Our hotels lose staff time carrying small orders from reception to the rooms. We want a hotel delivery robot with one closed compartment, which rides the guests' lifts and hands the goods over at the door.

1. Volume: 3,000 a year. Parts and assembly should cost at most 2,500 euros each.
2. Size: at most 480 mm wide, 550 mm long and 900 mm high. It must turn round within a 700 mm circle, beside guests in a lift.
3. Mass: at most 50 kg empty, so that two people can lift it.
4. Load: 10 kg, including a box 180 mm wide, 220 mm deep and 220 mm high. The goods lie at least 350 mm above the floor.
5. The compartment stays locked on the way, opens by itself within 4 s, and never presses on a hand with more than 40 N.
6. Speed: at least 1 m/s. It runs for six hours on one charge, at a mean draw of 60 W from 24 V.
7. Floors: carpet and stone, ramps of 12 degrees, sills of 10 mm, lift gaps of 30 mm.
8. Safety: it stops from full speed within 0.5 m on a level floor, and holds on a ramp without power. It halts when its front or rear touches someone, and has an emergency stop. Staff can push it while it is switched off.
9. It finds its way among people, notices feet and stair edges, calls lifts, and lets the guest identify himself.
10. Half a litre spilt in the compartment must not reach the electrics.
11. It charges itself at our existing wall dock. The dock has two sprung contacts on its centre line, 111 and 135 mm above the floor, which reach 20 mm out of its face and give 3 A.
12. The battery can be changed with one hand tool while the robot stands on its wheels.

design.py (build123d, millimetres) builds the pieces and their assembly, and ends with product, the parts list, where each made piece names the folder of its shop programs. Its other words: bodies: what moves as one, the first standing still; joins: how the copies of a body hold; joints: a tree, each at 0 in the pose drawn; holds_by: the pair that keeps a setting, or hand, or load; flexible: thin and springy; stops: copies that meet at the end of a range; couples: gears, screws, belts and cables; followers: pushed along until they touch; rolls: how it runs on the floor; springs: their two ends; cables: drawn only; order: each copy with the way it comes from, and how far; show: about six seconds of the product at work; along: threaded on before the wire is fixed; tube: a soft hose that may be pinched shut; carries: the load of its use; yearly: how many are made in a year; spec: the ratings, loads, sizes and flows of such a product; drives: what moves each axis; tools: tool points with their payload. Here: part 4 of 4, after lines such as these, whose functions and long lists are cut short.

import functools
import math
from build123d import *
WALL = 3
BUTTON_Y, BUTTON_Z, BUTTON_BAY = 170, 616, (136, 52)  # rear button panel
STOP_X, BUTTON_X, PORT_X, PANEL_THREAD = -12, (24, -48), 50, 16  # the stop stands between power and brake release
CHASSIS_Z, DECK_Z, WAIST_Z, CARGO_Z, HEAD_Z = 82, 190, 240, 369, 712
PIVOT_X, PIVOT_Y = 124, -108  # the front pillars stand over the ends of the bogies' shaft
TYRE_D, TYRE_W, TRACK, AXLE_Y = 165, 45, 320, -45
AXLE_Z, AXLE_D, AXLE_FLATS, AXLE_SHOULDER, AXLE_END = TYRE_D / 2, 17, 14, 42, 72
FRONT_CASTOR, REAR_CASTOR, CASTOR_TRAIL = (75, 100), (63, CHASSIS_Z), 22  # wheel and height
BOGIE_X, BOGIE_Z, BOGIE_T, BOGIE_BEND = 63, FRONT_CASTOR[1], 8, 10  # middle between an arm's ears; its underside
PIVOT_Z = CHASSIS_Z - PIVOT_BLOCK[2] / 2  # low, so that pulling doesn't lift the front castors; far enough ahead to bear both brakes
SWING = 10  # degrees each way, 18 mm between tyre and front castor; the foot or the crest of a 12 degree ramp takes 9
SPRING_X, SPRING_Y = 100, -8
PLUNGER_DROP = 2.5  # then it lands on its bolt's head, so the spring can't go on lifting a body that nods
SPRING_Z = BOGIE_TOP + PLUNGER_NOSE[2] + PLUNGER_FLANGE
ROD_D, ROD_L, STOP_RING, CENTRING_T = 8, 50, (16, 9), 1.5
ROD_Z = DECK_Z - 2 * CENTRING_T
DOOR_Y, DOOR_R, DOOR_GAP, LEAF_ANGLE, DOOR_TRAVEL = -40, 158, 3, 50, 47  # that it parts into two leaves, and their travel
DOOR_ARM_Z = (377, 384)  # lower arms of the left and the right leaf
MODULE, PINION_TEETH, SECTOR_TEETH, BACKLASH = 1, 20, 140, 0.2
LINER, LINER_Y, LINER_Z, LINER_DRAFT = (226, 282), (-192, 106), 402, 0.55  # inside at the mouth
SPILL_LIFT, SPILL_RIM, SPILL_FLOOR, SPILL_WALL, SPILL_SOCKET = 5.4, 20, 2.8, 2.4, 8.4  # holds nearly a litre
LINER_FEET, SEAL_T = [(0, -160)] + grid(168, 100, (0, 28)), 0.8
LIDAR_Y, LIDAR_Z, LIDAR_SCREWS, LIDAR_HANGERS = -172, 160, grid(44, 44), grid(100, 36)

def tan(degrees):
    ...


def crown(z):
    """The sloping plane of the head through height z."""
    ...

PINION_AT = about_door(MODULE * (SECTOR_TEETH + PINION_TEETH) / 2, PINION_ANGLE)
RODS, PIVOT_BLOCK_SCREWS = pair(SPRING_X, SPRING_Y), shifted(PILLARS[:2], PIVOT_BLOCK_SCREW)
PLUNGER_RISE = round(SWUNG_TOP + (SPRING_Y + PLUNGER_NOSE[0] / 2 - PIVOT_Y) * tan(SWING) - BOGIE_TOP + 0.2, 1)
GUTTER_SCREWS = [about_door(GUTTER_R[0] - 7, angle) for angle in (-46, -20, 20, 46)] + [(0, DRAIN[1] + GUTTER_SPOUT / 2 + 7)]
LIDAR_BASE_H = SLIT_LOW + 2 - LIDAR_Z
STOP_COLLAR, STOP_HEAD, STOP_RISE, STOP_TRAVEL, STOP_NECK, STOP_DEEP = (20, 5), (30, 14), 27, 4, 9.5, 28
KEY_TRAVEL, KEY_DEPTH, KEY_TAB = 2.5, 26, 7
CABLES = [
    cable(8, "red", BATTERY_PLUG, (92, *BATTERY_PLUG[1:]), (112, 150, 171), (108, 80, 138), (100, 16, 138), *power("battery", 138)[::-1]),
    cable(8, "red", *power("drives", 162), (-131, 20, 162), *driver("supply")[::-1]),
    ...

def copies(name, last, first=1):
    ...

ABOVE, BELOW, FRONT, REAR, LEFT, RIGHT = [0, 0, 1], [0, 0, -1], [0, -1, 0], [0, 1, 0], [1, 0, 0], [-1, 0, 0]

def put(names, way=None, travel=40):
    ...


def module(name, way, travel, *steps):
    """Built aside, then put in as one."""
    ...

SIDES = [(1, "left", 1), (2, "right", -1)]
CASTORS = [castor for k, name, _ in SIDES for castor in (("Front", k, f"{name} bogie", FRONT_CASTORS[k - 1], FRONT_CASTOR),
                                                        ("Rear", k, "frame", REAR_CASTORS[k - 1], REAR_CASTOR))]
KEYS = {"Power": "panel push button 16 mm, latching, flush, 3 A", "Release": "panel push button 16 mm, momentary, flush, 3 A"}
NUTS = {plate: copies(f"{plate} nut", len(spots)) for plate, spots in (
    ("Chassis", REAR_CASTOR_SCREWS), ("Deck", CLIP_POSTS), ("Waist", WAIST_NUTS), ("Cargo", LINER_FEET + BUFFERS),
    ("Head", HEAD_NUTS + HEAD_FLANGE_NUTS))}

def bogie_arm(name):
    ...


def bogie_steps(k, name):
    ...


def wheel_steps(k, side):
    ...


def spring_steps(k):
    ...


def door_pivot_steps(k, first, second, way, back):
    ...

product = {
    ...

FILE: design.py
    "joins": [
        # Spring pins are sold oversize and drawn as fitted
        *[[copy, bogie_arm(name), "press"] for k, name, _ in SIDES for piece in ("Pivot bush", "Saddle pin") for copy in copies(piece, 2 * k, 2 * k - 1)],
        *[[f"Stop ring-{k}", f"Stop bolt-{k}", "press"] for k in (1, 2)],
        ["Drain hose-1", "Gutter-1", "press"],
        ["Hose clip-1", "Drain hose-1", "clamp"],
        *[[f"Door bearing outer ring-{k}", f"Door arm-{k}", "glue"] for k in range(1, 5)],  # retaining compound
        *[[f"Door pinion-{k}", f"Door motor shaft-{k}", "glue"] for k in (1, 2)],  # the flat drives; retaining compound keeps it on
        *[[f"Door magnet-{k}", f"Door sector gear-{k}", "glue"] for k in (1, 2)],
        # The next six are clinched: the sheet flows into a groove of the fastener
        *[[copy, f"{plate} plate-1", "press"] for plate, nuts in NUTS.items() for copy in nuts],
        *[[copy, "Deck plate-1", "press"] for copy in copies("Stop bolt nut", 2)],
        *[[copy, "Battery tray-1", "press"] for copy in copies("Tray stud", 8) + copies("Hatch nut", 4)],
        *[[f"Door arm nut-{k}", f"Door arm-{(k + 1) // 2}", "press"] for k in range(1, 9)],
        *[[f"Board standoff-{k}", "Chassis plate-1" if k < 5 else "Waist plate-1", "press"] for k in range(1, 13)],
        *[[f"Charging stud-{k}", f"Charging strip-{(k + 1) // 2}", "press"] for k in range(1, 5)],
        *[[f"Skirt insert-{k}", "Front skirt-1" if k < 5 else "Rear skirt-1", "press"] for k in range(1, 9)],  # knurled, and melted in
        *[[copy, "Head cover-1", "press"] for copy in copies("Head insert", 2)],
        *[[f"Sonar-{k}", f"Sonar bezel-{k}", "glue"] for k in (1, 2)],
        *[[copy, "Front skirt-1", "glue"] for copy in ("Sonar bezel-1", "Sonar bezel-2", "Camera window-1")],
        *[["Bumper rim-1", skirt, "snap"] for skirt in ("Front skirt-1", "Rear skirt-1")],
        ["Spill tray-1", "Liner-1", "rests"],
        ["Light arc-1", "Door surround-1", "glue"],
        # The rest are stuck with adhesive tape, which peels for service
        ["Bumper ribbon switch-1", "Front skirt-1", "glue"],
        ["Rear ribbon switch-1", "Rear skirt-1", "glue"],
        *[[copy, "Charging bracket-1", "glue"] for copy in copies("Battery pad", 2)],
        ["LED strip-1", "Light arc-1", "glue"],
        ["Aerial-1", "Button guard-1", "glue"],
        ["Touchscreen-1", "Head cover-1", "glue"],
        ["Screen fascia-1", "Head cover-1", "glue"],
    ],
    "joints": [
        *[joint for _, name, side in SIDES for joint in (
            {"name": f"{name} bogie", "type": "hinge", "on": "frame", "moves": f"{name} bogie",
             "at": [side * BOGIE_X, PIVOT_Y, PIVOT_Z], "axis": RIGHT, "range": [-SWING, SWING]},
            {"name": f"{name} plunger", "type": "slide", "on": "frame", "moves": f"{name} plunger",
             "at": [side * SPRING_X, SPRING_Y, ROD_Z - ROD_L], "axis": ABOVE, "range": [-PLUNGER_DROP, PLUNGER_RISE]},
            {"name": f"{name} wheel", "type": "hinge", "on": f"{name} bogie", "moves": f"{name} wheel", "at": [side * TRACK / 2, AXLE_Y, AXLE_Z], "axis": LEFT},
            {"name": f"{name} door", "type": "hinge", "on": "frame", "moves": f"{name} door",
             "at": [0, DOOR_Y, DOOR_ARM_Z[0]], "axis": [0, 0, side], "range": [0, DOOR_TRAVEL]},
            {"name": f"{name} pinion", "type": "hinge", "on": "frame", "moves": f"{name} pinion",
             "at": [side * PINION_AT[0], PINION_AT[1], CARGO_Z], "axis": [0, 0, side]})],
        *[joint for end, k, body, (x, y), (d, height) in CASTORS for joint in (
            {"name": f"{end.lower()} castor swivel {k}", "type": "hinge", "on": body, "moves": f"{end.lower()} castor fork {k}",
             "at": [x, y, height - 9], "axis": ABOVE},
            {"name": f"{end.lower()} castor wheel {k}", "type": "hinge", "on": f"{end.lower()} castor fork {k}", "moves": f"{end.lower()} castor wheel {k}",
             "at": [x, y + CASTOR_TRAIL, d / 2], "axis": LEFT})],
        {"name": "lidar", "type": "hinge", "on": "frame", "moves": "lidar head", "at": [0, LIDAR_Y, LIDAR_Z + LIDAR_BASE_H], "axis": [0, 0, 1]},
        {"name": "stop button", "type": "slide", "on": "frame", "moves": "stop button", "at": [STOP_X, BUTTON_Y, BUTTON_Z], "axis": FRONT,
         "range": [0, STOP_TRAVEL], "holds_by": ["Emergency stop body-1", "Emergency stop head-1"]},
        *[{"name": f"{name.lower()} button", "type": "slide", "on": "frame", "moves": f"{name.lower()} button", "at": [x, BUTTON_Y, BUTTON_Z],
           "axis": FRONT, "range": [0, KEY_TRAVEL], "holds_by": [f"{name} button body-1", f"{name} button key-1"]} for name, x in zip(KEYS, BUTTON_X)],
    ],
    # A bogie swings only as the floor rises or falls under it; its tail goes up until the plunger is home on its ring.
    # A leaf slows at its Hall switch and creeps onto its buffer, where the worm holds it.
    "stops": [stop for k, name, _ in SIDES for stop in (
        {"joint": f"{name} bogie", "at": SWING, "between": [bogie_arm(name), f"Bogie buffer-{k}"]},
        {"joint": f"{name} bogie", "at": -SWING, "between": [bogie_arm(name), f"Spring plunger-{k}"]},
        {"joint": f"{name} plunger", "at": PLUNGER_RISE, "between": [f"Spring plunger-{k}", f"Stop ring-{k}"]},
        {"joint": f"{name} plunger", "at": -PLUNGER_DROP, "between": [f"Spring plunger-{k}", f"Stop bolt-{k}"]},
        {"joint": f"{name} door", "at": 0, "between": [f"Door arm-{k}", f"Door buffer-{k + 2}"]},
        {"joint": f"{name} door", "at": DOOR_TRAVEL, "between": [f"Door arm-{k}", f"Door buffer-{k}"]})],
    "couples": [{"follows": f"{name} pinion", "drive": f"{name} door", "ratio": -SECTOR_TEETH / PINION_TEETH,
                 "between": [f"Door pinion-{k}", f"Door sector gear-{k}"]} for k, name, _ in SIDES],
    "followers": [{"joint": f"{name} plunger", "between": [f"Spring plunger-{k}", bogie_arm(name)], "toward": -1} for k, name, _ in SIDES],
    "springs": [{"copy": f"Wheel spring-{k}", "from": [f"{name} plunger", [*RODS[k - 1], SPRING_Z]], "to": ["frame", [*RODS[k - 1], DECK_Z]]} for k, name, _ in SIDES],
    "rolls": {"along": FRONT, "wheels": [[f"{name} wheel", f"Tyre-{k}"] for k, name, _ in SIDES]
              + [[f"{end.lower()} castor wheel {k}", f"{end} castor wheel-{k}"] for end, k, *_ in CASTORS]},
    # Loaded (54 kg), a wheel needs 5 N m on a carpeted slope of 12 degrees, and 6 to speed up there. The bogies put 154 N on each tyre when empty
    # and 168 loaded; 142 remain going down that slope, so they hold from a friction of 0.4, and stop it from 1.1 m/s in 1.2 m at 0.5 and 0.6 m at 0.8.
    # On the level a stop takes 0.2 m. The body nods under 3 degrees about the bogies' shaft, and the tyres keep their load meanwhile.
    # The door's peak is its current limit.
    "drives": [
        *[{"joint": f"{name} wheel", "by": [f"Hub motor stator-{k}", f"Hub motor rotor-{k}"], "rated": 5, "peak": 12, "speed": 764, "brake": True} for k, name, _ in SIDES],
        *[{"joint": f"{name} door", "by": [f"Door motor-{k}", f"Door motor shaft-{k}"], "rated": 3, "peak": 5, "speed": 20} for k, name, _ in SIDES],
        {"joint": "lidar", "by": ["Lidar base-1", "Lidar head-1"], "rated": 0.005, "peak": 0.01, "speed": 3600},
    ],
    "tools": [{"on": "Spill tray-1", "at": [0, DOOR_Y, LINER_Z + WALL + SPILL_LIFT + SPILL_FLOOR], "payload_kg": 10}],
    "carries": [{"on": ["Spill tray-1"], "newtons": 100}],
    "cables": CABLES,
    # The cables are laid as each plate goes on, which the steps leave out
    "order": [
        put("Chassis plate-1"), put(NUTS["Chassis"], ABOVE), put(copies("Board standoff", 4), BELOW),
        put(copies("Cover socket", 2), ABOVE), put(copies("Socket screw", 4), ABOVE), put(copies("Bogie buffer", 2), ABOVE),
        put(copies("Nod foot", 2), BELOW), put(copies("Foot screw", 2), ABOVE),
        put(copies("Pivot block", 2), BELOW), put(copies("Pivot block screw", 2), ABOVE),
        *[step for k, name, _ in SIDES for step in bogie_steps(k, name)],
        put("Pivot spacer-1", BELOW), put("Pivot shaft-1", LEFT, 340),
        put(copies("Deck pillar", 4), ABOVE, 90), put(copies("Shaft screw", 2) + copies("Pillar screw", 2), BELOW, 100),
        *[put([f"{end} castor {part}-{k}" for part in ("plate", "fork", "wheel")], BELOW, 60) for end, k, *_ in CASTORS],
        put(copies("Castor screw", 16), BELOW, 120),
        *[step for k, _, side in SIDES for step in wheel_steps(k, side)],
        *module("battery tray", ABOVE, 120, put("Battery tray-1"), put(copies("Tray stud", 4), ABOVE), put(copies("Tray stud", 8, 5), LEFT),
                put(copies("Hatch nut", 4), FRONT, 15), put("Servo driver-1", RIGHT), put(copies("Tray nut", 8, 5), RIGHT)),
        put(copies("Tray nut", 4), BELOW, 90),
        put("Power board-1", ABOVE, 110), put(copies("Board screw", 4), ABOVE, 110),
        *module("camera", ABOVE, 90, put("Camera bracket-1"), put("Depth camera-1", FRONT), put(copies("Camera screw", 2), REAR)),
        put(copies("Bracket screw", 2), ABOVE, 90),
        *module("deck", ABOVE, 110, put("Deck plate-1"), put(NUTS["Deck"] + copies("Stop bolt nut", 2), ABOVE), put("Trunk grommet-1", ABOVE),
                put(copies("Neck post", 4), ABOVE), put(copies("Neck screw", 4), BELOW), *spring_steps(1), *spring_steps(2),
                put(copies("Clip standoff", 2), BELOW), put(copies("Lead clip", 2), BELOW), put(copies("Clip screw", 2), BELOW),
                *module("lidar", BELOW, 110, put("Lidar bracket-1"), put(["Lidar base-1", "Lidar head-1"], ABOVE), put(copies("Lidar screw", 4), BELOW)),
                put(copies("Hanger screw", 4), BELOW, 70)),
        put(copies("Pillar screw", 6, 3), ABOVE, 70),
        *module("waist", ABOVE, 50, put("Waist plate-1"), put(NUTS["Waist"][:-2], REAR), put(NUTS["Waist"][-2:], FRONT),
                put(copies("Board standoff", 12, 5), BELOW), put("Trunk grommet-2", ABOVE, 90),
                put("Fan-1", ABOVE, 80), put(copies("Fan screw", 4), FRONT),
                put([f"Loudspeaker {part}-1" for part in ("frame", "magnet", "cone", "terminals")], FRONT), put(copies("Loudspeaker screw", 4), FRONT),
                put(copies("Lower post", 4), ABOVE, 90), put(copies("Lower post screw", 4), BELOW),
                put("Waist tray-1", BELOW), put(copies("Waist tray screw", 4), ABOVE, 140)),
        put(copies("Neck screw", 8, 5), ABOVE, 150),
        put(["Navigation computer-1", "Lift radio-1"], ABOVE, 140), put(copies("Case screw", 6), ABOVE, 140),
        put(["Controller board-1", "Door board-1"], ABOVE, 140), put(copies("Board screw", 12, 5), ABOVE, 140),
        *module("door drive", ABOVE, 320, put("Cargo plate-1"), put(NUTS["Cargo"], BELOW), put(copies("Cable grommet", 2), ABOVE),
                *[put([f"Door motor-{k}", f"Door motor shaft-{k}"], BELOW) for k in (1, 2)], put(copies("Door motor screw", 8), ABOVE),
                put(copies("Door pinion", 2), ABOVE), put(copies("Hall switch", 4), ABOVE), put(copies("Switch screw", 4), ABOVE),
                put("Cover socket-3", BELOW), put(copies("Socket screw", 6, 5), BELOW),
                put("Door track-1", ABOVE), put(copies("Track screw", 4), ABOVE), *door_pivot_steps(1, 1, 2, ABOVE, BELOW),
                put(copies("Door buffer", 4) + copies("Liner standoff", len(LINER_FEET)), ABOVE),
                put(copies("Upper post", 4), ABOVE), put(copies("Upper post screw", 4), BELOW, 50),
                put("Gutter-1", BELOW), put(copies("Gutter screw", len(GUTTER_SCREWS)), BELOW), put("Drain hose-1", BELOW), put("Hose clip-1", BELOW, 290)),
        put(copies("Lower post screw", 8, 5), ABOVE, 360),
        put("Liner-1", ABOVE, 320), put(copies("Liner washer", len(LINER_FEET)), ABOVE, 20), put(copies("Liner screw", len(LINER_FEET)), ABOVE, 20),
        {"put": ["Spill tray-1"], "path": [[0, 0, 10], [0, -340, 0]]},
        *module("head plate", ABOVE, 50, put("Head plate-1"), put(NUTS["Head"][:-2], BELOW), put(NUTS["Head"][-2:], FRONT),
                put("Cable grommet-3", ABOVE), put(copies("Ball stud", 4), ABOVE),
                put("Door track-2", BELOW), put(copies("Track screw", 8, 5), BELOW), *door_pivot_steps(2, 4, 3, BELOW, ABOVE),
                put("Screen computer-1", ABOVE), put(copies("Case screw", 8, 7), ABOVE)),
        put(copies("Upper post screw", 8, 5), ABOVE),
        *[step for k, _, side in SIDES for step in (
            {"put": [f"Door leaf-{k}"], "path": [[side * 10, 0, 0], [side * 110, -45, 0]]},
            put(copies("Leaf screw", 2 * k, 2 * k - 1) + copies("Leaf screw", 2 * k + 4, 2 * k + 3), [side * tan(LEAF_ANGLE / 2), -1, 0], 120))],
        put("Body shell-1", ABOVE, 520), put(copies("Shell screw", 4), ABOVE, 60),
        {"group": "black front", "steps": [put("Light arc-1"), put("LED strip-1", BELOW), put("Door surround-1", BELOW)]},
        {"put": ["@black front"], "path": [[0, 0, 6], [0, -100, 0]]}, put(copies("Arc screw", 2), ABOVE, 60),
        *module("head", ABOVE, 70, put("Button guard-1"), put("Aerial-1", BELOW), put("Head cover-1", BELOW), put(copies("Guard screw", 4), BELOW, 60),
                put(copies("Head insert", 2) + copies("Stud grommet", 4), BELOW), put(copies("Head standoff", 2), BELOW)),
        {"put": copies("Head screw", 2), "path": [[0, 0, -40], [0, 100, 0]]},
        put("Touchscreen-1", list(crown(0).z_dir)), put("Screen fascia-1", list(crown(0).z_dir)),
        {"put": ["Cover plug-3"], "path": [[0, 0, 15], [0, 100, 0]]},
        *module("service cover", REAR, 130, put("Service cover-1"), put(["Emergency stop body-1", "Emergency stop head-1"], REAR, 90),
                *[put([f"{name} button body-1", f"{name} button key-1"], REAR, 95) for name in KEYS], put("Service port-1", REAR, 95),
                put([f"{name} nut-1" for name in ("Emergency stop", "Power button", "Release button", "Service port")], FRONT, 50),
                put("Emergency stop contacts-1", FRONT, 50)),
        put(copies("Cover screw", 4), REAR, 110),
        *module("front skirt", FRONT, 360, put("Front skirt-1"), put(copies("Skirt insert", 4), BELOW), put("Bumper ribbon switch-1", ABOVE, 200),
                put(copies("Sonar bezel", 2) + ["Camera window-1"], FRONT), put(copies("Sonar", 2), FRONT)),
        *module("rear skirt", REAR, 160, put("Rear skirt-1"), put(copies("Skirt insert", 8, 5), BELOW), put("Rear ribbon switch-1", REAR, 150)),
        put(copies("Skirt screw", 8), BELOW, 200), put(copies("Cover plug", 2), BELOW, 90), put("Bumper rim-1", BELOW, 60),
        put("Battery pack-1", REAR, 230),
        *module("hatch", REAR, 60, put("Battery hatch-1"),
                *[step for k in (1, 2) for step in module(f"strip {k}", REAR, 30, put(f"Charging strip-{k}"), put(copies("Charging stud", 2 * k, 2 * k - 1), REAR))],
                put(copies("Terminal nut", 2), FRONT), put(copies("Ring terminal", 2) + copies("Ring terminal sleeve", 2), FRONT),
                put(copies("Charging nut", 4), FRONT), put("Charging bracket-1", FRONT), put(copies("Block screw", 2) + copies("Battery pad", 2), FRONT)),
        put(copies("Hatch screw", 4), REAR, 60),
    ],
    "show": [
        {"light": True, "seconds": 0.3},
        {"move": {"roll": 500, "lidar": 1440}, "seconds": 1.5},
        {"move": {"left door": DOOR_TRAVEL, "right door": DOOR_TRAVEL}, "seconds": 2.4},
        {"move": {"left door": 0, "right door": 0}, "seconds": 2.4},
        {"move": {"roll": 0, "lidar": 2880}, "seconds": 1.5},
    ],
    "spec": {"size": [424, 494, 782], "grams": 40000, "volts": 24, "watts": 60, "run_hours": 6},
}
